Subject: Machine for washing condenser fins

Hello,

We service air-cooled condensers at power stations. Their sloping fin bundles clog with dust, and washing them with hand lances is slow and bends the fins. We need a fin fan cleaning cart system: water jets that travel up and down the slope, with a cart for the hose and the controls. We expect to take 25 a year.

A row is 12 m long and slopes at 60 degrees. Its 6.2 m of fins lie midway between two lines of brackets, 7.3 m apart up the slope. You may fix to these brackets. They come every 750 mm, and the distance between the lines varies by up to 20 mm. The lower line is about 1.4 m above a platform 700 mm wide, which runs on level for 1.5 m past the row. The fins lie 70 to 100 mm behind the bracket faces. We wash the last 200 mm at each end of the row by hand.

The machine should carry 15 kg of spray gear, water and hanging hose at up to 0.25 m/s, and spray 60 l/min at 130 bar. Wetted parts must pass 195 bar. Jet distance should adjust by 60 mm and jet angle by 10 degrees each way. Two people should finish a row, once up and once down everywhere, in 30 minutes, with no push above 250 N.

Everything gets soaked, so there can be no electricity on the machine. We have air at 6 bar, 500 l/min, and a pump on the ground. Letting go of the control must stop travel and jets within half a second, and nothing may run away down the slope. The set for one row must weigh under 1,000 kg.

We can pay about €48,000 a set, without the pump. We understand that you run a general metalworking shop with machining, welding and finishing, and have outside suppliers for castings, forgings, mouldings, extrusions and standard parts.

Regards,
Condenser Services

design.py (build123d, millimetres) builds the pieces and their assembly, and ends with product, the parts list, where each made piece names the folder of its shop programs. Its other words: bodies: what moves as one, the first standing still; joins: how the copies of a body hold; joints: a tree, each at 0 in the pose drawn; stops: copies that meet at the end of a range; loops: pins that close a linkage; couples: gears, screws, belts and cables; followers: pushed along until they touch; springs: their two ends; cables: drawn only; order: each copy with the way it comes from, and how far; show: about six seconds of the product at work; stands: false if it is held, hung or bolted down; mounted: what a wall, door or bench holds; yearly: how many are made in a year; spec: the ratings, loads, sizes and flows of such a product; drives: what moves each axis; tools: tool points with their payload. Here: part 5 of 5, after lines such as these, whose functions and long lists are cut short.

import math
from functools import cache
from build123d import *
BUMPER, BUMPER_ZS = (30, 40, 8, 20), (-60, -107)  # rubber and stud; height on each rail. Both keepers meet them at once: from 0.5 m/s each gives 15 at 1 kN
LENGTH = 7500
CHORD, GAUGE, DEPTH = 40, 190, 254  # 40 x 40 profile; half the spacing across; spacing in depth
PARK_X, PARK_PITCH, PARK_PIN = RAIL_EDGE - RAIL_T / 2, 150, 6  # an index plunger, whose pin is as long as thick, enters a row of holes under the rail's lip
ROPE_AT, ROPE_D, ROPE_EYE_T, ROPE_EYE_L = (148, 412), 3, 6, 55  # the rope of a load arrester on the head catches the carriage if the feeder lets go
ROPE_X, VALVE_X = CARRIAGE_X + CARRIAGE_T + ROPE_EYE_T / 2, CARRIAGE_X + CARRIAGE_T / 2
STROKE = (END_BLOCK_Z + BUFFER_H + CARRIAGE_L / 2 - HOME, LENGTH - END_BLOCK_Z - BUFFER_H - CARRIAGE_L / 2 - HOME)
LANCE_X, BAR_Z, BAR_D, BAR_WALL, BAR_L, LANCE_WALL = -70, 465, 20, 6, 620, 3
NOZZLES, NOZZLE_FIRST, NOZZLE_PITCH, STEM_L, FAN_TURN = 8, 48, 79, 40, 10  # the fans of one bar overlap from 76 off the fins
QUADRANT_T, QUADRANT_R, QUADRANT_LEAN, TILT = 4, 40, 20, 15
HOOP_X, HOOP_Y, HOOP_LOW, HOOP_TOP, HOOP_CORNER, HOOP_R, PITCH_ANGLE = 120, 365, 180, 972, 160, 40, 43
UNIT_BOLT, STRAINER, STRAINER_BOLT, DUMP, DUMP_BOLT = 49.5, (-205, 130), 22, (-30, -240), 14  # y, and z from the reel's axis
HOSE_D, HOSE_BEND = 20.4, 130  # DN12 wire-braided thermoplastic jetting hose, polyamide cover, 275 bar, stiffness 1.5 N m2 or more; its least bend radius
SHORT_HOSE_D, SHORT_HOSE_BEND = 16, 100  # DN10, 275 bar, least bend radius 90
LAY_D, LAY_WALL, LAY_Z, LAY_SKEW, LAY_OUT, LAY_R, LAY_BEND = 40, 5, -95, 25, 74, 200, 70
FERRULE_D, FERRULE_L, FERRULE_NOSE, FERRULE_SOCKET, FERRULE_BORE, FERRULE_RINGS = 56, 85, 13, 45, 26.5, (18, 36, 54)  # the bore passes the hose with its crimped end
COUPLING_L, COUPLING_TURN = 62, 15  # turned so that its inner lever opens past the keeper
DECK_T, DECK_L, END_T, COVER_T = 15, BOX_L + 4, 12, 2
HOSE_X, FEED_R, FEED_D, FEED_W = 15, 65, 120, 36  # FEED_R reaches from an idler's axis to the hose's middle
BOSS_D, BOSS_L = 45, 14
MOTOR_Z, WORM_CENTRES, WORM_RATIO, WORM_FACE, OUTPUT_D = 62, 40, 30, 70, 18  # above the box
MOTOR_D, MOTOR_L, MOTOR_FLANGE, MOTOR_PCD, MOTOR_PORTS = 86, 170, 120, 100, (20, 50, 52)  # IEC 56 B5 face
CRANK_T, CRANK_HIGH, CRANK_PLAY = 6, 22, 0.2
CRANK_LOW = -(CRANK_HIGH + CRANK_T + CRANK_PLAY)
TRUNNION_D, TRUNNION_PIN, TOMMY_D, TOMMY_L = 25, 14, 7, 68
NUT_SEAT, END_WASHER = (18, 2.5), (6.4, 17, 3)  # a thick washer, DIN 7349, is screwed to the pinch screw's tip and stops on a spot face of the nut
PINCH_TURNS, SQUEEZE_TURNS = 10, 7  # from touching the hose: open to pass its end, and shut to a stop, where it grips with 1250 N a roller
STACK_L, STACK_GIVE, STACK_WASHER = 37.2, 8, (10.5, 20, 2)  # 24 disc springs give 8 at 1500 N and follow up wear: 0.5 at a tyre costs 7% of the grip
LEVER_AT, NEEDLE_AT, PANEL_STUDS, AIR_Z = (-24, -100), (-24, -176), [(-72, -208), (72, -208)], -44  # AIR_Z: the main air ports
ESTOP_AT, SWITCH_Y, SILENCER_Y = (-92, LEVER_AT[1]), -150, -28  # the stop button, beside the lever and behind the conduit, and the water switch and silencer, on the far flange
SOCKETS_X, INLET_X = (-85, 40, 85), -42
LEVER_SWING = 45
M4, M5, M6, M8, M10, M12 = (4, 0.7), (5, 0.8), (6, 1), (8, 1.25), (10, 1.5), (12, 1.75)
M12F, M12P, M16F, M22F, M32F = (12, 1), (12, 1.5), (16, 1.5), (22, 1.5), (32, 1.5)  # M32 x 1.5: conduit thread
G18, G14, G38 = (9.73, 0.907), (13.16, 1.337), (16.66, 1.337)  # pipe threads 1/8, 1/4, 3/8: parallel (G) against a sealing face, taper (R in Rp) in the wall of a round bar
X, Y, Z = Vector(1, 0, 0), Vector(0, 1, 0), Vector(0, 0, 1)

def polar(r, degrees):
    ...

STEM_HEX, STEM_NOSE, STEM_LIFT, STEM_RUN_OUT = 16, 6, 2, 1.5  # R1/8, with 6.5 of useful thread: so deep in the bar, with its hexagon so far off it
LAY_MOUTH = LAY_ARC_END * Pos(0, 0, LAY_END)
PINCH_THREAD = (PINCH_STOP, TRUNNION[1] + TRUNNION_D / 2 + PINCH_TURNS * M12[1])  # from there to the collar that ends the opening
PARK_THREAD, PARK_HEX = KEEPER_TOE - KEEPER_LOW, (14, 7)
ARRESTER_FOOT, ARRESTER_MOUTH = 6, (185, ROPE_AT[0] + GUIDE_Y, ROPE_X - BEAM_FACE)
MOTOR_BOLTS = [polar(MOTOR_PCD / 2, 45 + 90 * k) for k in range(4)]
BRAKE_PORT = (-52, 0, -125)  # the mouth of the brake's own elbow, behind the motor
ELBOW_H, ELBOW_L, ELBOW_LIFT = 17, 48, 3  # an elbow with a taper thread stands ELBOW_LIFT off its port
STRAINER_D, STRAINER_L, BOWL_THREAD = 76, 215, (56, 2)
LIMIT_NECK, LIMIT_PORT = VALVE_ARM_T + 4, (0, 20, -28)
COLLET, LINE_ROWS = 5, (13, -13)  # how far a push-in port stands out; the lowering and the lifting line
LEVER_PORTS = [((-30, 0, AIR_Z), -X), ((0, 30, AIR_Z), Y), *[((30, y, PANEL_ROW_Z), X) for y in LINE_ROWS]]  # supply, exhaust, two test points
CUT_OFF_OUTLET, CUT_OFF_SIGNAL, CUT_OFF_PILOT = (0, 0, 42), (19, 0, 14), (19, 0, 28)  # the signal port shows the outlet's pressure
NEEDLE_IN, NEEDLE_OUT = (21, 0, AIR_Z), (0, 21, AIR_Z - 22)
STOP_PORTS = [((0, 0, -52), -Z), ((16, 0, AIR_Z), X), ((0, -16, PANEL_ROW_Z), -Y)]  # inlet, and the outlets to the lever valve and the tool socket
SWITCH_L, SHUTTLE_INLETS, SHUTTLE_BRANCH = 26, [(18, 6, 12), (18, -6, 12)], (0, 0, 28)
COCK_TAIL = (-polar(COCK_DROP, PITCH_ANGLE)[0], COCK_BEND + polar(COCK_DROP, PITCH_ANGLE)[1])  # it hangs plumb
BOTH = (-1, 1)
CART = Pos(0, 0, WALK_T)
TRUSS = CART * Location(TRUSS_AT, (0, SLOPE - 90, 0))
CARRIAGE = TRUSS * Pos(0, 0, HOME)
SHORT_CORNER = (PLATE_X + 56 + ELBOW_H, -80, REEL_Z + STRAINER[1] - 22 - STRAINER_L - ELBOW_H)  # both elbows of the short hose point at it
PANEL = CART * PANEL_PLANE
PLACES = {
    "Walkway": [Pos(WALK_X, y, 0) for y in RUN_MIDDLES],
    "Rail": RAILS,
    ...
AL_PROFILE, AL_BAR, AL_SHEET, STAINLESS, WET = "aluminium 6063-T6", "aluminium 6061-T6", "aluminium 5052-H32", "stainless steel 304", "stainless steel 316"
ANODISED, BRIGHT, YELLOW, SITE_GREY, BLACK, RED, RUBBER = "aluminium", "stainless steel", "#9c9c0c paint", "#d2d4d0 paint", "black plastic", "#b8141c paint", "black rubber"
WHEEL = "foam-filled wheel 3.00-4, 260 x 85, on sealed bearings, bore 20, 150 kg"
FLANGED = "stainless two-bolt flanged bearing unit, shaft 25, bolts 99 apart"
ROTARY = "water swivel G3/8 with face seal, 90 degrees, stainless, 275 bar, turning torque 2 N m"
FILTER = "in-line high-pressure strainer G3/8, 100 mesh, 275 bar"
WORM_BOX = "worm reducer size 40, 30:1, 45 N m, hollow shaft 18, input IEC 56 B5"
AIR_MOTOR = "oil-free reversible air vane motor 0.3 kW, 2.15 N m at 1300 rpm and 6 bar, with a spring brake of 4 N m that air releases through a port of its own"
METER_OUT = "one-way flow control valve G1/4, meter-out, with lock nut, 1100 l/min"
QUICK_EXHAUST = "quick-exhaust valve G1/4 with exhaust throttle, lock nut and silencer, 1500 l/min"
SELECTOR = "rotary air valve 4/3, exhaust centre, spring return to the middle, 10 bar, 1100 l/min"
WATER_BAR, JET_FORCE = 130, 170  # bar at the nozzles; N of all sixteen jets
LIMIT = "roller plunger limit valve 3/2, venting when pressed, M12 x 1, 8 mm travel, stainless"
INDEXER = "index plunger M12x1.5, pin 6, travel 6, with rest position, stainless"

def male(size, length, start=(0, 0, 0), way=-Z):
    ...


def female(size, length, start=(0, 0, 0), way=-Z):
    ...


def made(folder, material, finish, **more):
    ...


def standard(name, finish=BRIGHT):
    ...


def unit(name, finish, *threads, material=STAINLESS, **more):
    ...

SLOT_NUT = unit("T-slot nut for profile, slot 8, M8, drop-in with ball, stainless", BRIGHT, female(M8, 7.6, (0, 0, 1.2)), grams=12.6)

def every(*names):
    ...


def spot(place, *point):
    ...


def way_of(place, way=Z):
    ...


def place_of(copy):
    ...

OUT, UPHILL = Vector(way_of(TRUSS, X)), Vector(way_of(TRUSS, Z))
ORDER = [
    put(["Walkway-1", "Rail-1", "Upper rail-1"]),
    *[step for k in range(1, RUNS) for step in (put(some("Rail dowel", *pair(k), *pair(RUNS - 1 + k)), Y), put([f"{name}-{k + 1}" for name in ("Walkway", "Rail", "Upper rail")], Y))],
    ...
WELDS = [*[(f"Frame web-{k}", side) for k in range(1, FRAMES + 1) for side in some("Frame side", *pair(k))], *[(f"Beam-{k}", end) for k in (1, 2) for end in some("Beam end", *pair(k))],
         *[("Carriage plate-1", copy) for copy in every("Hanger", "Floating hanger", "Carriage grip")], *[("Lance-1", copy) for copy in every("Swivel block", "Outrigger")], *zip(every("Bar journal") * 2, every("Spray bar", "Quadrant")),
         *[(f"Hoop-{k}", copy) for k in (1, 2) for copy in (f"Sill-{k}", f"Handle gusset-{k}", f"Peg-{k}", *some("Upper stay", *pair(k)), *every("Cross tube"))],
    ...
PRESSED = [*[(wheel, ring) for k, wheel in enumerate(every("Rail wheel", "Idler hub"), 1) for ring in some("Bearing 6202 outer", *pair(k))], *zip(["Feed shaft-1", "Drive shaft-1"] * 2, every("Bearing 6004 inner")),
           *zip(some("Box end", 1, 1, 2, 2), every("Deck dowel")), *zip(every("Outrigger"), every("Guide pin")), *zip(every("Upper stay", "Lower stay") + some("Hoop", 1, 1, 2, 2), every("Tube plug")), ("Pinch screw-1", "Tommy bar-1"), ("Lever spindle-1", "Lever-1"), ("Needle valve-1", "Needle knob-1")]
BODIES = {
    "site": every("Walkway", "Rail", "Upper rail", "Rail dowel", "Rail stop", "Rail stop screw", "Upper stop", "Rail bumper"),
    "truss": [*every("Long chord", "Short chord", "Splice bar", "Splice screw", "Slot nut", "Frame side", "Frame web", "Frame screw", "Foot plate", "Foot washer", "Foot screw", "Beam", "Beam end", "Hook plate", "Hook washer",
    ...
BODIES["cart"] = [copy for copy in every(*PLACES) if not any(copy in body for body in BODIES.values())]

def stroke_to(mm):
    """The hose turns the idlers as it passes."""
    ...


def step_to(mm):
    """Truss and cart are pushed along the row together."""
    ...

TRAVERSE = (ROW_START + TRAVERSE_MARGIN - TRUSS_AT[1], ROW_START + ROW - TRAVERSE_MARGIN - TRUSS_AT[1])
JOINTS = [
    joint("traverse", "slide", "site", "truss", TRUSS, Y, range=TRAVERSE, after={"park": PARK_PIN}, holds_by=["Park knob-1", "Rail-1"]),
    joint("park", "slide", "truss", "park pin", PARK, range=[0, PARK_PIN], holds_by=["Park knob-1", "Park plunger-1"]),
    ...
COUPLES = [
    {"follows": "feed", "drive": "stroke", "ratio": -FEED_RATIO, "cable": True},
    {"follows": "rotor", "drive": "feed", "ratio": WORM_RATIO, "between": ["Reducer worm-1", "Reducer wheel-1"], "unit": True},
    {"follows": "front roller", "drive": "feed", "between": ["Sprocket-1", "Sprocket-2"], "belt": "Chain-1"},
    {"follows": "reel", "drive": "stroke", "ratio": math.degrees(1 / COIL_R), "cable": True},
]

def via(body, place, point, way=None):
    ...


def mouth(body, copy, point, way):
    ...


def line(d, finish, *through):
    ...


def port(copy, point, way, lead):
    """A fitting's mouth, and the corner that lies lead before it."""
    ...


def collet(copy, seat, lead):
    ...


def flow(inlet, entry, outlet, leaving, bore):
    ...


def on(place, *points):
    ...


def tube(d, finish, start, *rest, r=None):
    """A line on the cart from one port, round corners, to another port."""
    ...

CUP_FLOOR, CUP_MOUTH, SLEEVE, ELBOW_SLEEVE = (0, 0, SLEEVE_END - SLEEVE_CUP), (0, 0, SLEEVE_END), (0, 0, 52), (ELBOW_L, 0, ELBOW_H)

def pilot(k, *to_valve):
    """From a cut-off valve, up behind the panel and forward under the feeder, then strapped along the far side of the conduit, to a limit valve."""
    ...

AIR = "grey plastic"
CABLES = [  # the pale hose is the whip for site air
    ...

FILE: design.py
    tube(SHORT_HOSE_D, RUBBER, on(place_of("Hose elbow-3"), ELBOW_SLEEVE), spot(CART, *SHORT_CORNER), on(place_of("Hose elbow-4"), ELBOW_SLEEVE), r=SHORT_HOSE_BEND),
    tube(HOSE_D, RUBBER, port("Hose end-2", SLEEVE, Z, 30), *on(CART, (158, -356, 298), (-140, -356, 298)), port("Hose end-1", SLEEVE, Z, 165), r=HOSE_BEND),
    line(18, "#b4e4e8 plastic", mouth("cart", "Air cock-1", (COCK_TAIL[0], 0, COCK_TAIL[1]), (-polar(1, PITCH_ANGLE)[0], 0, polar(1, PITCH_ANGLE)[1])),
         *[via("cart", CART, p) for p in ((-32, -384, 540), (-12, -386, 400), (-18, -390, 250), (-10, -394, 205), (12, -398, 168))]),
    tube(10, AIR, port("Air cock-1", (0, 0, -16), -Z, 32), *on(PANEL, (-161, -177, -112)), *on(CART, (-161, 0, 790)), port("Service unit-1", (28, 38, 36), Z, 38)),
    tube(10, AIR, port("Service unit-1", (28, -38, 36), Z, 75), *on(CART, (-161, -60, 840)), *on(PANEL, (-161, ESTOP_AT[1], -89)), collet("Stop valve-1", STOP_PORTS[0], 32)),
    tube(10, AIR, collet("Stop valve-1", STOP_PORTS[1], 0)[:1], collet("Lever valve-1", LEVER_PORTS[0], 0)[:1]),
    tube(10, AIR, collet("Lever valve-1", LEVER_PORTS[1], SILENCER_Y - LEVER_AT[1] - 30 - COLLET), on(place_of("Silencer-1"), (0, 0, -16))),
    tube(10, AIR, port("Cut-off valve-1", CUT_OFF_OUTLET, Z, 32), spot(PANEL, 80, -10, AIR_Z), *on(CART, (-52, 245, 940), (-52, 245, 1330)), port("Air elbow-2", (58, 0, 56), X, 22)),
    tube(10, AIR, port("Cut-off valve-2", CUT_OFF_OUTLET, Z, 32), port("Needle valve-1", NEEDLE_IN, X, 83)),
    tube(10, AIR, port("Needle valve-1", NEEDLE_OUT, Y, 168), *on(CART, (-68, 245, 940), (-68, 245, 1330)), port("Air elbow-1", (58, 0, 56), X, 22)),
    tube(8, AIR, collet("Stop valve-1", STOP_PORTS[2], 20), port("Air socket-1", (0, 0, -16), -Z, 20)),
    *[tube(6, AIR, collet("Lever valve-1", seat, SOCKETS_X[k - 1] - LEVER_AT[0] - 30 - COLLET), on(place_of(f"Air socket-{k}"), (0, 0, -16))) for k, seat in zip((3, 2), LEVER_PORTS[2:])],
    *[tube(4, AIR, port(f"Cut-off valve-{k}", CUT_OFF_SIGNAL, X, 14), port("Shuttle valve-1", p, X, 15)) for k, p in enumerate(SHUTTLE_INLETS, 1)],
    tube(6, AIR, port("Shuttle valve-1", SHUTTLE_BRANCH, Z, 20), *on(PANEL, (-58, -118, -64), (-58, 11, -64)), *on(CART, (-84, 245, 940), (-102, 245, 1292), (-102, 50, 1292)), port("Motor case-1", BRAKE_PORT, Z, 30)),
    tube(6, AIR, port("Water switch-1", (20, 0, -13), X, 30), spot(PANEL, 100, SWITCH_Y - 50, AIR_Z), *on(CART, (100, -215, 480), (100, -105, 400)), port("Dump valve-1", (28, -36, 55), -Y, 39)),
    pilot(1, *on(TRUSS, (8, -60, 20), (VALVE_X, 62, 120))),
    pilot(2, *on(TRUSS, (20, -72, -30), (20, -GAUGE + 40, -30), (0, -GAUGE, -20), (0, -GAUGE, LENGTH + 15), (VALVE_X, -62, LENGTH + 15))),
    line(ROPE_D, BRIGHT, mouth("carriage", "Rope eye-1", (ROPE_EYE_L, 0, ROPE_EYE_T / 2), X), mouth("truss", "Load arrester-1", ARRESTER_MOUTH, -X)),
]

product = {
    "name": "Fin fan cleaning cart system",
    "yearly": 25,
    "pieces": {
        "Walkway": made("walkway", AL_SHEET, SITE_GREY),
        "Rail": made("rail", AL_PROFILE, SITE_GREY),
        "Upper rail": made("upper_rail", AL_PROFILE, SITE_GREY),
        "Rail dowel": unit("dowel pin ISO 2338 8 m6 x 30, stainless", BRIGHT),
        "Rail stop": made("rail_stop", AL_BAR, ANODISED),
        "Rail stop screw": standard("ISO4762 M8x30"),
        "Upper stop": made("upper_stop", AL_BAR, ANODISED),
        "Rail bumper": unit("rubber buffer 30 x 40, 55 Shore A, stud M8 x 20", RUBBER, male(M8, BUMPER[3]), material="rubber"),
        "Long chord": made("long_chord", AL_PROFILE, ANODISED),
        "Short chord": made("short_chord", AL_PROFILE, ANODISED),
        "Splice bar": made("splice_bar", STAINLESS, BRIGHT),
        "Splice screw": standard("ISO4026 M6x10"),
        "Slot nut": SLOT_NUT,
        "Frame side": made("frame_side", AL_SHEET, ANODISED),
        "Frame web": made("frame_web", AL_SHEET, ANODISED),
        "Frame screw": standard("ISO7380 M8x16"),
        "Foot plate": made("foot_plate", AL_SHEET, YELLOW),
        "Foot washer": unit("large washer ISO 7093 M8, stainless", BRIGHT),
        "Foot screw": standard("ISO7380 M8x20"),
        "Beam": made("beam", AL_PROFILE, YELLOW),
        "Beam end": made("beam_end", AL_SHEET, YELLOW),
        "Hook plate": made("hook_plate", AL_SHEET, ANODISED),
        "Hook washer": unit("large washer ISO 7093 M12, black", "blackened steel"),
        "Hook bolt": standard("ISO4762 M12x25", "blackened steel"),
        "Hook screw": standard("ISO7380 M6x20"),
        "Cleat": made("cleat", AL_SHEET, YELLOW),
        "Cleat screw": standard("ISO7380 M6x10"),
        "Load axle": made("load_axle", STAINLESS, BRIGHT),
        "Load ring": made("load_ring", STAINLESS, BRIGHT),
        "Load screw": standard("ISO7380 M8x16"),
        "Stub axle": made("stub_axle", STAINLESS, BRIGHT),
        "Stub screw": standard("ISO7380 M10x20"),
        "Stub clip": unit("circlip DIN 471 15 x 1, stainless", BRIGHT, flexible=True),
        "Rail wheel": made("rail_wheel", "acetal (POM)", BLACK),
        "Wheel spacer": made("wheel_spacer", STAINLESS, BRIGHT),
        "Bearing 6202 inner": standard("BEARING 6202"),
        "Bearing 6202 outer": standard("BEARING 6202"),
        "Keeper": made("keeper", AL_BAR, ANODISED),
        "Head keeper": made("head_keeper", AL_BAR, ANODISED),
        "Hold-down arm": made("hold_down_arm", AL_BAR, ANODISED),
        "Keeper bolt": standard("ISO4762 M8x40"),
        "Keeper roller screw": standard("ISO4762 M8x40"),
        "Head roller screw": standard("ISO4762 M8x100"),
        "Hold-down screw": standard("ISO4762 M8x55"),
        "Conduit socket": made("conduit_socket", AL_BAR, ANODISED),
        "Socket bolt": standard("ISO4762 M8x60"),
        "Hose wiper": made("hose_wiper", "rubber NBR", RUBBER),
        "Wiper plate": made("wiper_plate", STAINLESS, BRIGHT),
        "Wiper screw": standard("ISO7380 M4x12"),
        "Load arrester": unit("self-retracting load arrester, 8 m of 3 mm stainless rope, locks at 0.5 m/s, for loads to 100 kg", "grey paint", material="aluminium", grams=3500),
        "Arrester bolt": standard("ISO4762 M8x25"),
        "Rope eye": unit("swaged eye terminal for 3 mm rope, hole 8.5, stainless", BRIGHT),
        "Rope nut": standard("ISO7040 M8"),
        "Beam nut": standard("ISO7040 M8"),
        "Park knob": unit(INDEXER, BRIGHT),
        "Park plunger": unit(INDEXER, BRIGHT, male(M12P, PARK_THREAD)),
        "Cam coupling": unit("cam-and-groove coupling 1 1/4 inch, M32 x 1.5 ends, stainless", BRIGHT, male(M32F, FERRULE_NOSE), female(M32F, FERRULE_NOSE + 2, (0, 0, COUPLING_L))),
        "Hose guide": made("hose_guide", AL_PROFILE, ANODISED),
        "Inlet guide": made("inlet_guide", AL_PROFILE, ANODISED),
        "Guide liner": made("guide_liner", "HDPE", BLACK),
        "Inlet liner": made("inlet_liner", "HDPE", BLACK),
        "Liner screw": standard("ISO4026 M5x5"),
        "Guide washer": standard("ISO7089 M8"),
        "Guide screw": standard("ISO7380 M8x16"),
        "Tie hook": unit("screw hook with collar, M8 x 14, stainless", BRIGHT, male(M8, 14)),
        "Tie post": unit("spacer sleeve 8.4 x 13 x 15, stainless", BRIGHT),
        "Tie screw": standard("ISO4762 M8x25"),
        "End block": made("end_block", AL_BAR, ANODISED),
        "End block screw": standard("ISO4762 M8x90"),
        "Valve arm": made("valve_arm", AL_BAR, ANODISED),
        "Head valve arm": made("head_valve_arm", AL_BAR, ANODISED),
        "Valve arm screw": standard("ISO4762 M6x20"),
        "Back stop": made("back_stop", AL_BAR, ANODISED),
        "Back stop screw": standard("ISO4762 M8x30"),
        "Buffer": unit("rubber buffer 25 x 15 with steel face, stud M6 x 18", RUBBER, male(M6, 18), material="rubber"),
        "Limit valve": unit(LIMIT, BRIGHT, male(M12F, LIMIT_NECK, way=Z)),
        "Limit plunger": unit(LIMIT, BRIGHT),
        "Carriage plate": made("carriage_plate", STAINLESS, BRIGHT),
        "Carriage grip": made("carriage_grip", STAINLESS, BRIGHT),
        "Hanger": made("hanger", STAINLESS, BRIGHT),
        "Floating hanger": made("floating_hanger", STAINLESS, BRIGHT),
        "Fixed bush": made("fixed_bush", STAINLESS, BRIGHT),
        "Eccentric bush": made("eccentric_bush", STAINLESS, BRIGHT),
        "Roller": made("roller", "acetal (POM)", "white plastic"),
        "Plain roller": made("plain_roller", "acetal (POM)", BLACK),
        "Roller screw": standard("ISO7380 M8x20"),
        "Pusher": made("pusher", WET, BRIGHT),
        "Pusher screw": standard("ISO4762 M6x16"),
        "Lance": made("lance", WET, BRIGHT),
        "Outrigger": made("outrigger", WET, BRIGHT),
        "Guide pin": unit("dowel pin ISO 2338 5 m6 x 16, stainless", BRIGHT),
        "Clamp plate": made("clamp_plate", STAINLESS, BRIGHT),
        "Star knob": unit("star knob 40 with brass stud M8x20", BLACK, material="PA6-GF30"),
        "Knob stud": unit("star knob 40 with brass stud M8x20", "brass", male(M8, 20), material="brass"),
        "Swivel block": made("swivel_block", WET, BRIGHT),
        "Bar seal": {"bought": "ORING 25x2.5", "material": "rubber EPDM", "finish": RUBBER},
        "Block plug": unit("screw plug G3/8, stainless, with seal", BRIGHT, male(G38, 11)),
        "Spray bar": made("spray_bar", WET, BRIGHT),
        "Bar journal": made("bar_journal", WET, BRIGHT),
        "Quadrant": made("quadrant", WET, BRIGHT),
        "Bar plug": unit("taper plug R1/4 with hexagon socket, stainless, 400 bar", BRIGHT, male(G14, 10)),
        "Nozzle stem": made("nozzle_stem", WET, BRIGHT, threads=[{**male(G18, STEM_NOSE + STEM_LIFT - STEM_RUN_OUT, (0, 0, -STEM_NOSE), Z), "taper": "1:16"}]),
        "Nozzle": unit("flat-jet nozzle R1/8, 65 degrees, size 015, hardened stainless, 275 bar", RED, male(G18, 7)),
        "Slim hose end": unit("slim crimped lance end G1/4 for DN12 hose, swivelling male with face seal, stainless, 275 bar", BRIGHT, male(G14, 11)),
        "Hose end": unit("crimped hose end G3/8, swivelling male with bonded seal, stainless, 275 bar", BRIGHT, male(G38, 11)),
        "Hose elbow": unit("adjustable elbow G3/8 with O-ring, and crimped hose end with swivel nut, stainless, 275 bar", BRIGHT, male(G38, 11)),
        "Hoop": made("hoop", STAINLESS, BRIGHT),
        "Sill": made("sill", STAINLESS, BRIGHT),
        "Cross tube": made("cross_tube", STAINLESS, BRIGHT),
        "Upper stay": made("upper_stay", STAINLESS, BRIGHT),
        "Lower stay": made("lower_stay", STAINLESS, BRIGHT),
        "Post": made("post", STAINLESS, BRIGHT),
        "Handle": made("handle", STAINLESS, BRIGHT),
        "Peg": made("peg", STAINLESS, BRIGHT),
        "Handle gusset": made("handle_gusset", STAINLESS, BRIGHT),
        "Reel plate": made("reel_plate", STAINLESS, BRIGHT),
        "Plate washer": unit("large washer ISO 7093 M8, stainless", BRIGHT),
        "Plate stud": standard("ISO4762 M8x25"),
        "Plate nut": standard("ISO7040 M8"),
        "Fork cheek": made("fork_cheek", STAINLESS, BRIGHT),
        "Fork strap": made("fork_strap", STAINLESS, BRIGHT),
        "Tube plug": unit("ribbed plug for round tube 20 x 2", BLACK, material="TPE"),
        "Wheel tyre": unit(WHEEL, "dark grey rubber", material="rubber", grams=1500),
        "Wheel rim": unit(WHEEL, RED, material="PP", grams=620),
        "Wheel bearings": unit(WHEEL, BRIGHT),
        "Axle bush": made("axle_bush", STAINLESS, BRIGHT),
        "Axle bolt": standard("ISO4017 M12x140"),
        "Axle nut": standard("ISO7040 M12"),
        "Reel bearing housing": unit(FLANGED, BRIGHT, grams=600),
        "Reel bearing ring": unit(FLANGED, BRIGHT, female(M6, 4.3, (16.8, 0, 32), -X)),
        "Reel bearing screw": standard("ISO4026 M6x5"),
        "Reel bearing bolt": standard("ISO4017 M12x35"),
        "Reel bearing nut": standard("ISO7040 M12"),
        "Cage disc": made("cage_disc", STAINLESS, BRIGHT),
        "Cage bar": made("cage_bar", STAINLESS, BRIGHT),

        "Cage ring": made("cage_ring", STAINLESS, BRIGHT),
        "Hose clip": unit("P-clip 20 mm, band 15 wide, rubber-lined stainless, M6", BRIGHT, grams=16),
        "Clip screw": standard("ISO7380 M6x16"),
        "Clip nut": standard("ISO7040 M6"),
        "Reel hub": made("reel_hub", STAINLESS, BRIGHT),
        "Reel hub screw": standard("ISO4026 M8x12"),
        "Reel shaft": made("reel_shaft", WET, BRIGHT),
        "Reel elbow": unit("elbow with taper thread R1/4, and crimped hose end with swivel nut, stainless, 275 bar", BRIGHT, male(G14, 11)),
        "Swivel spindle": unit(ROTARY, BRIGHT, male(G38, 11)),
        "Swivel body": unit(ROTARY, BRIGHT, female(G38, 12, (24, 0, 42), -X)),
        "Lay tube": made("lay_tube", STAINLESS, BRIGHT, threads=[female(M32F, FERRULE_NOSE + 3, (-LAY_OUT, 0, 0), X), female(M32F, FERRULE_NOSE + 3, spot(LAY_MOUTH), Vector(way_of(LAY_MOUTH, -Z)))]),
        "Lay bush": made("lay_bush", "acetal (POM)", BLACK, threads=[male(M32F, FERRULE_NOSE)]),
        "Lay flange": made("lay_flange", STAINLESS, BRIGHT),
        "Lay screw": standard("ISO4762 M6x16"),
        "Lay nut": standard("ISO7040 M6"),
        "Ferrule": made("ferrule", STAINLESS, BRIGHT, threads=[male(M32F, FERRULE_NOSE)]),
        "Plain ferrule": made("plain_ferrule", STAINLESS, BRIGHT, threads=[male(M32F, FERRULE_NOSE)]),
        "Foot ferrule": made("foot_ferrule", STAINLESS, BRIGHT, threads=[male(M32F, FERRULE_NOSE)]),
        "Conduit sleeve": made("conduit_sleeve", STAINLESS, BRIGHT),
        "Ferrule screw": standard("ISO4026 M5x8"),
        "Ferrule cap screw": standard("ISO4762 M5x16"),
        "Strainer head": unit(FILTER, BRIGHT, *[female(M8, 15, (0, s * STRAINER_BOLT, 0), X) for s in BOTH], female(G38, 12, (38, 38, 0), -Y), female(G18, 9, (28, -38, 0), Y), female(BOWL_THREAD, 10, (38, 0, -22), Z), grams=1100),
        "Strainer bowl": unit(FILTER, "#5a5654 paint", male(BOWL_THREAD, 9, way=Z), female(G38, 14, (0, 0, -STRAINER_L), Z), grams=1900),
        "Gauge": unit("pressure gauge 40 mm, 250 bar, back entry G1/8", BRIGHT, male(G18, 8), grams=80),
        "Water inlet": unit("quick coupling plug G3/8, stainless, 275 bar", BRIGHT, male(G38, 11)),
        "Service unit": unit("filter-regulator with oil-removing filter G1/4, 10 bar", "grey paint", *[female(M8, 15, (0, s * STRAINER_BOLT, 0), X) for s in BOTH], material="aluminium", grams=700),
        "Ear screw": standard("ISO4762 M8x16"),
        "Dump valve": unit("dump valve G3/8, 275 bar, held shut by pilot air", BRIGHT, *[female(M6, 12, (0, s * DUMP_BOLT, 0), X) for s in BOTH], female(G38, 12, (56, 0, 0), -X), female(G38, 12, (28, -25, 0), Y), female(G38, 12, (28, 0, -38), Z), grams=1100),
        "Dump outlet": unit("quick coupling plug G3/8, stainless, 275 bar", BRIGHT, male(G38, 11)),
        "Dump screw": standard("ISO4762 M6x12"),
        "Bottom deck": made("bottom_deck", AL_BAR, ANODISED),
        "Top deck": made("top_deck", AL_BAR, ANODISED),
        "Box end": made("box_end", AL_BAR, ANODISED, threads=[female(M32F, END_T, (HOSE_X, 0, END_T))]),
        "Deck dowel": unit("dowel pin ISO 2338 5 m6 x 16, stainless", BRIGHT),
        "Deck screw": standard("ISO7380 M6x25"),
        "Mounting screw": standard("ISO4762 M8x30"),
        "Back cover": made("back_cover", STAINLESS, BRIGHT),
        "Roller cover": made("roller_cover", STAINLESS, BRIGHT),
        "Cover screw": standard("ISO7380 M5x10"),
        "Chain guard": made("chain_guard", STAINLESS, BRIGHT),
        "Guard shelf": made("guard_shelf", STAINLESS, BRIGHT),
        "Tensioner washer": unit("large washer ISO 7093 M8, stainless", BRIGHT),
        "Tensioner screw": standard("ISO7380 M8x20"),
        "Guard screw": standard("ISO7380 M4x8"),
        "Bearing cap": made("bearing_cap", AL_SHEET, ANODISED),
        "Collar cap": made("collar_cap", AL_BAR, ANODISED),
        "Cap screw": standard("ISO7380 M5x16"),
        "Bearing 6004 inner": standard("BEARING 6004"),
        "Bearing 6004 outer": standard("BEARING 6004"),
        "Feed shaft": made("feed_shaft", STAINLESS, BRIGHT),
        "Drive shaft": made("drive_shaft", STAINLESS, BRIGHT),
        "Hub key": unit("parallel key DIN 6885 A 8 x 7 x 40", BRIGHT),
        "Sprocket key": unit("parallel key DIN 6885 A 8 x 7 x 25", BRIGHT),
        "Output key": unit("parallel key DIN 6885 A 6 x 6 x 50", BRIGHT),
        "Feed hub": made("feed_hub", AL_BAR, ANODISED),
        "Feed tyre": made("feed_tyre", "TPU", "#1f86c8 plastic"),
        "Idler tyre": made("idler_tyre", "TPU", "#1f86c8 plastic"),
        "Sprocket": unit("sprocket 08B-1, 16 teeth, bore 25, keyway 8, stainless", BRIGHT, female(M6, 10, (0, BOSS_D / 2, 16), -Y)),
        "Hub screw": standard("ISO4026 M6x10"),
        "Chain": unit("roller chain 08B-1, 60 pitches, stainless", BRIGHT, grams=530),
        "Reducer case": unit(WORM_BOX, "aluminium", *[female(M6, 10, (WORM_CENTRES + u, -WORM_FACE, MOTOR_Z + v), Y) for u, v in MOTOR_BOLTS], material="aluminium", grams=1600),
        "Reducer wheel": unit(WORM_BOX, "bronze", material="phosphor bronze"),
        "Reducer worm": unit(WORM_BOX, "steel", material="steel"),
        "Reducer screw": standard("ISO4762 M8x20"),
        "Motor case": unit(AIR_MOTOR, "#686866 paint", *[female(G14, 11, (s * MOTOR_PORTS[0], -MOTOR_PORTS[2], -MOTOR_PORTS[1]), Y) for s in BOTH], material="cast iron", grams=3900),
        "Motor rotor": unit(AIR_MOTOR, "steel", material="steel", grams=1000),
        "Motor screw": standard("ISO4762 M6x20"),
        "Port valve": unit(METER_OUT, BLACK, male(G14, 10), female(G14, 11, (0, 0, 40)), material="aluminium"),
        "Port throttle": unit(METER_OUT, "chrome", material="brass"),
        "Exhaust valve": unit(QUICK_EXHAUST, BLACK, male(G14, 10), female(G14, 11, (0, 0, 40)), material="aluminium"),
        "Exhaust throttle": unit(QUICK_EXHAUST, "chrome", material="brass"),
        "Port bush": unit("adapter G1/4, brass", "brass", male(G14, 10), female(G14, 11, (0, 0, 12)), material="brass"),
        "Air elbow": unit("swept hose elbow G1/4, swivelling", BRIGHT, male(G14, 10), grams=75),
        "Pivot pin": made("pivot_pin", STAINLESS, BRIGHT),
        "Pivot column": made("pivot_column", AL_BAR, ANODISED),
        "Column screw": standard("ISO4026 M6x6"),
        "Crank plate": made("crank_plate", AL_BAR, ANODISED),
        "Idler axle": made("idler_axle", STAINLESS, BRIGHT),
        "Idler hub": made("idler_hub", AL_BAR, ANODISED),
        "Idler ring": made("idler_ring", STAINLESS, BRIGHT),
        "Idler screw": standard("ISO7380 M8x16"),
        "Trunnion nut": made("trunnion_nut", "phosphor bronze", "nickel", threads=[female(M12, TRUNNION_D - NUT_SEAT[1], (0, TRUNNION_D / 2, 0), -Y)]),
        "Trunnion eye": made("trunnion_eye", "phosphor bronze", "nickel"),
        "Pinch screw": made("pinch_screw", STAINLESS, BRIGHT, threads=[male(M12, PINCH_THREAD[1] - PINCH_THREAD[0], (0, 0, PINCH_THREAD[1]))]),
        "Pinch clip": unit("circlip DIN 471 10 x 1, stainless", BRIGHT, flexible=True),
        "End washer": unit("thick washer DIN 7349 M6, 6.4 x 17 x 3, stainless", BRIGHT),
        "End screw": standard("ISO7380 M6x12"),
        "Pinch washer": standard("ISO7089 M10"),
        "Pinch spring": unit("stack of 24 disc springs DIN 2093 A, 20 x 10.2 x 1.1, in series, stainless, 1500 N at 8 mm", BRIGHT, grams=48),
        "Tommy bar": made("tommy_bar", STAINLESS, BRIGHT),
        "Ball knob": unit("ball knob DIN 319 C16, M4, red", "#d0101c plastic", female(M4, 7.5, way=Z), material="bakelite"),
        "Panel": made("panel", STAINLESS, BRIGHT),
        "Panel boss": made("panel_boss", STAINLESS, BRIGHT),
        "Panel screw": standard("ISO7380 M5x12"),
        "Panel stud": standard("ISO7380 M5x10"),
        "Panel nut": standard("ISO7040 M5"),
        "Lever valve": unit(SELECTOR, "brass", male(M32F, 14, way=Z), *[female(G14, 11, (30, y, AIR_Z), -X) for y in LINE_ROWS], material="aluminium"),
        "Lever spindle": unit(SELECTOR, "brass", material="brass"),
        "Lever valve nut": unit("panel nut M32 x 1.5, brass", "brass", female(M32F, 7, way=Z), material="brass"),
        "Lever": unit("valve lever for a 10 mm D spindle", BLACK, material="PA6-GF30"),
        "Cut-off valve": unit("bleed-piloted air stop valve with free return flow and signal port, swivelling G1/4, 1100 l/min", BLACK, male(G14, 10), material="aluminium"),
        "Needle valve": unit("angle needle valve for 10 mm tube, panel mounting, 10 bar, 1100 l/min", "chrome", male(M12F, 10, way=Z), material="aluminium"),
        "Needle nut": unit("panel nut M12 x 1, stainless", BRIGHT, female(M12F, 4, way=Z)),
        "Needle knob": unit("fluted knob 24 for a 6 mm spindle", "grey plastic", material="ABS"),
        "Stop button": unit("latching emergency stop head 40 mm, M22 neck", "#d0101c plastic", male(M22F, 14), material="PA6-GF30"),
        "Stop valve": unit("3/2 air valve for a 22 mm head, venting, 10 bar, 700 l/min", BLACK, female(M22F, 13), material="PA6-GF30"),
        "Water switch": unit("3/2 toggle air valve G1/8, venting, panel mounting, 10 bar", "chrome", male(M12F, 10, way=Z), female(G18, 8, (0, 0, -SWITCH_L), Z), material="aluminium"),
        "Shuttle valve": unit("shuttle (OR) air valve, inlets for 4 mm tube, outlet G1/8 with a branch for 6 mm tube", BLACK, male(G18, 7), material="aluminium"),
        "Air socket": unit("self-sealing air coupling socket, bulkhead M16 x 1.5", BRIGHT, male(M16F, 16), grams=95),
        "Air cock": unit("venting ball valve 3/8, bulkhead M16 x 1.5, with hose tail", BRIGHT, male(M16F, 16), grams=230),
        "Silencer": unit("exhaust silencer with end outlet, bulkhead M16 x 1.5 for 10 mm tube, 1500 l/min", BRIGHT, male(M16F, 16), material="aluminium"),
        "Bulkhead nut": unit("panel nut M16 x 1.5, stainless", BRIGHT, female(M16F, 6, way=Z)),
        "Feed guide": made("feed_guide", "acetal (POM)", BLACK),
        "Feed guide screw": standard("ISO7380 M5x16"),
    },
    "bodies": BODIES,
    # Screws without a lock nut get a medium threadlocker; the taper threads of nozzles, stems, bar plugs and the reel's elbow get pipe sealant. All ball bearings are sealed.
    "joins": [[a, b, "weld"] for a, b in WELDS] + [[a, b, "press"] for a, b in PRESSED] + [[a, b, "overmould"] for a, b in zip(every("Feed tyre", "Idler tyre"), every("Feed hub", "Idler hub"))],
    "joints": JOINTS,
    "stops": [{"joint": "stroke", "at": z, "between": ["Carriage plate-1", f"Buffer-{k}"]} for k, z in enumerate(STROKE, 1)]
    + [{"joint": "traverse", "at": y, "between": [arm, f"Rail bumper-{k}"]} for arm, first in (("Keeper-1", 1), ("Head keeper-1", 3)) for k, y in enumerate(TRAVERSE, first)],
    "springs": [{"copy": "Pinch spring-1", "from": ["pinch screw", spot(PLACES["Pinch spring"][0])], "to": ["trunnion eye", spot(PLACES["Pinch spring"][0], 0, 0, STACK_L)]}],
    "loops": [{"between": ["trunnion eye", "arm 2"], "at": spot(PLACES["Trunnion eye"][0], 0, 0, z), "axis": [0, 0, 1]} for z in (CRANK_LOW - CRANK_T / 2, CRANK_HIGH + CRANK_T / 2)],  # a journal in each crank plate
    "couples": COUPLES,
    "followers": [{"joint": f"plunger {k}", "between": [f"Limit plunger-{k}", "Carriage plate-1"], "toward": 1} for k in (1, 2)],
    # 45 N m on the 55 mm rolling radius give 820 N, at 200 mm/s through the port valves. The reel takes 20; the front conduit (2.5 rad at friction 0.15) leaves 550; wiper and the hose's weight take 37,
    # and its snaking in the liner (2.4 of play, 6.6 m) leaves 425 at the carriage. With its payload and the jets tilted this needs 320: 610 at the rollers, at 250 mm/s.
    # Two nips of 1250 N press on the V-grooves' flanks with 4360 N, so that takes a friction of 0.14, and the rated load 0.19. At 0.25, for a wiped wet hose, the tyres slip with 540 at the carriage.
    "drives": [{"joint": "stroke", "by": ["Motor case-1", "Motor rotor-1"], "rated": 420, "peak": 540, "speed": 250, "brake": True}],
    "tools": [{"on": "Lance-1", "at": spot(CARRIAGE, LANCE_X - BAR_D / 2 - STEM_L, 0, 0), "payload_kg": 15}],
    "cables": CABLES,
    "order": ORDER,
    "show": [{"move": {"pinch": 360 * SQUEEZE_TURNS, "pinch spring.slide": -STACK_GIVE}, "seconds": 0.6}, {"move": {"lever": LEVER_SWING}, "seconds": 0.3}, {"move": stroke_to(5900), "seconds": 2.2},
             {"move": {"lever": -LEVER_SWING}, "seconds": 0.3}, {"move": stroke_to(0), "seconds": 2.2}, {"move": {"lever": 0, "park": PARK_PIN}, "seconds": 0.3}, {"move": step_to(4 * PARK_PITCH), "seconds": 1.2},
             {"move": {"park": 0, "nozzle height": -50, "tilt 1": TILT, "tilt 2": TILT}, "seconds": 0.7}],
    "stands": False,
    "mounted": every("Rail", "Upper rail", "Walkway"),  # the rails are bolted to the condenser and the walkway lies on its platform; neither is drawn
    "spec": {
        "grams": 825000,  # estimate: 215 kg for truss, carriage and cart, and for 12 m of row 480 kg of rails and 130 kg of walkway
        "loads": [*[{"on": bar, "newtons": JET_FORCE / 2, "way": tuple(OUT)} for bar in every("Spray bar")], {"on": "Handle-1", "newtons": 150, "way": [0, 1, 0]},
                  *[{"in": copy, "bar": 1.5 * WATER_BAR} for copy in ("Lance-1", "Spray bar-1")]],
        "flows": [flow("Water inlet-1", (0, 0, 40), "Hose elbow-3", (ELBOW_L - 2, 0, ELBOW_H), 7), flow("Hose elbow-4", (ELBOW_L - 2, 0, ELBOW_H), "Hose end-2", (0, 0, 50), 7),
                  flow("Hose end-1", (0, 0, 50), "Reel elbow-1", (ELBOW_L - 2, 0, ELBOW_H), 7), flow("Slim hose end-1", (0, 0, 50), "Hose elbow-1", (ELBOW_L - 2, 0, ELBOW_H), 7),
                  flow("Hose elbow-2", (ELBOW_L - 2, 0, ELBOW_H), "Nozzle-1", (0, 0, 2), 1)],  # from hose to hose
    },
}
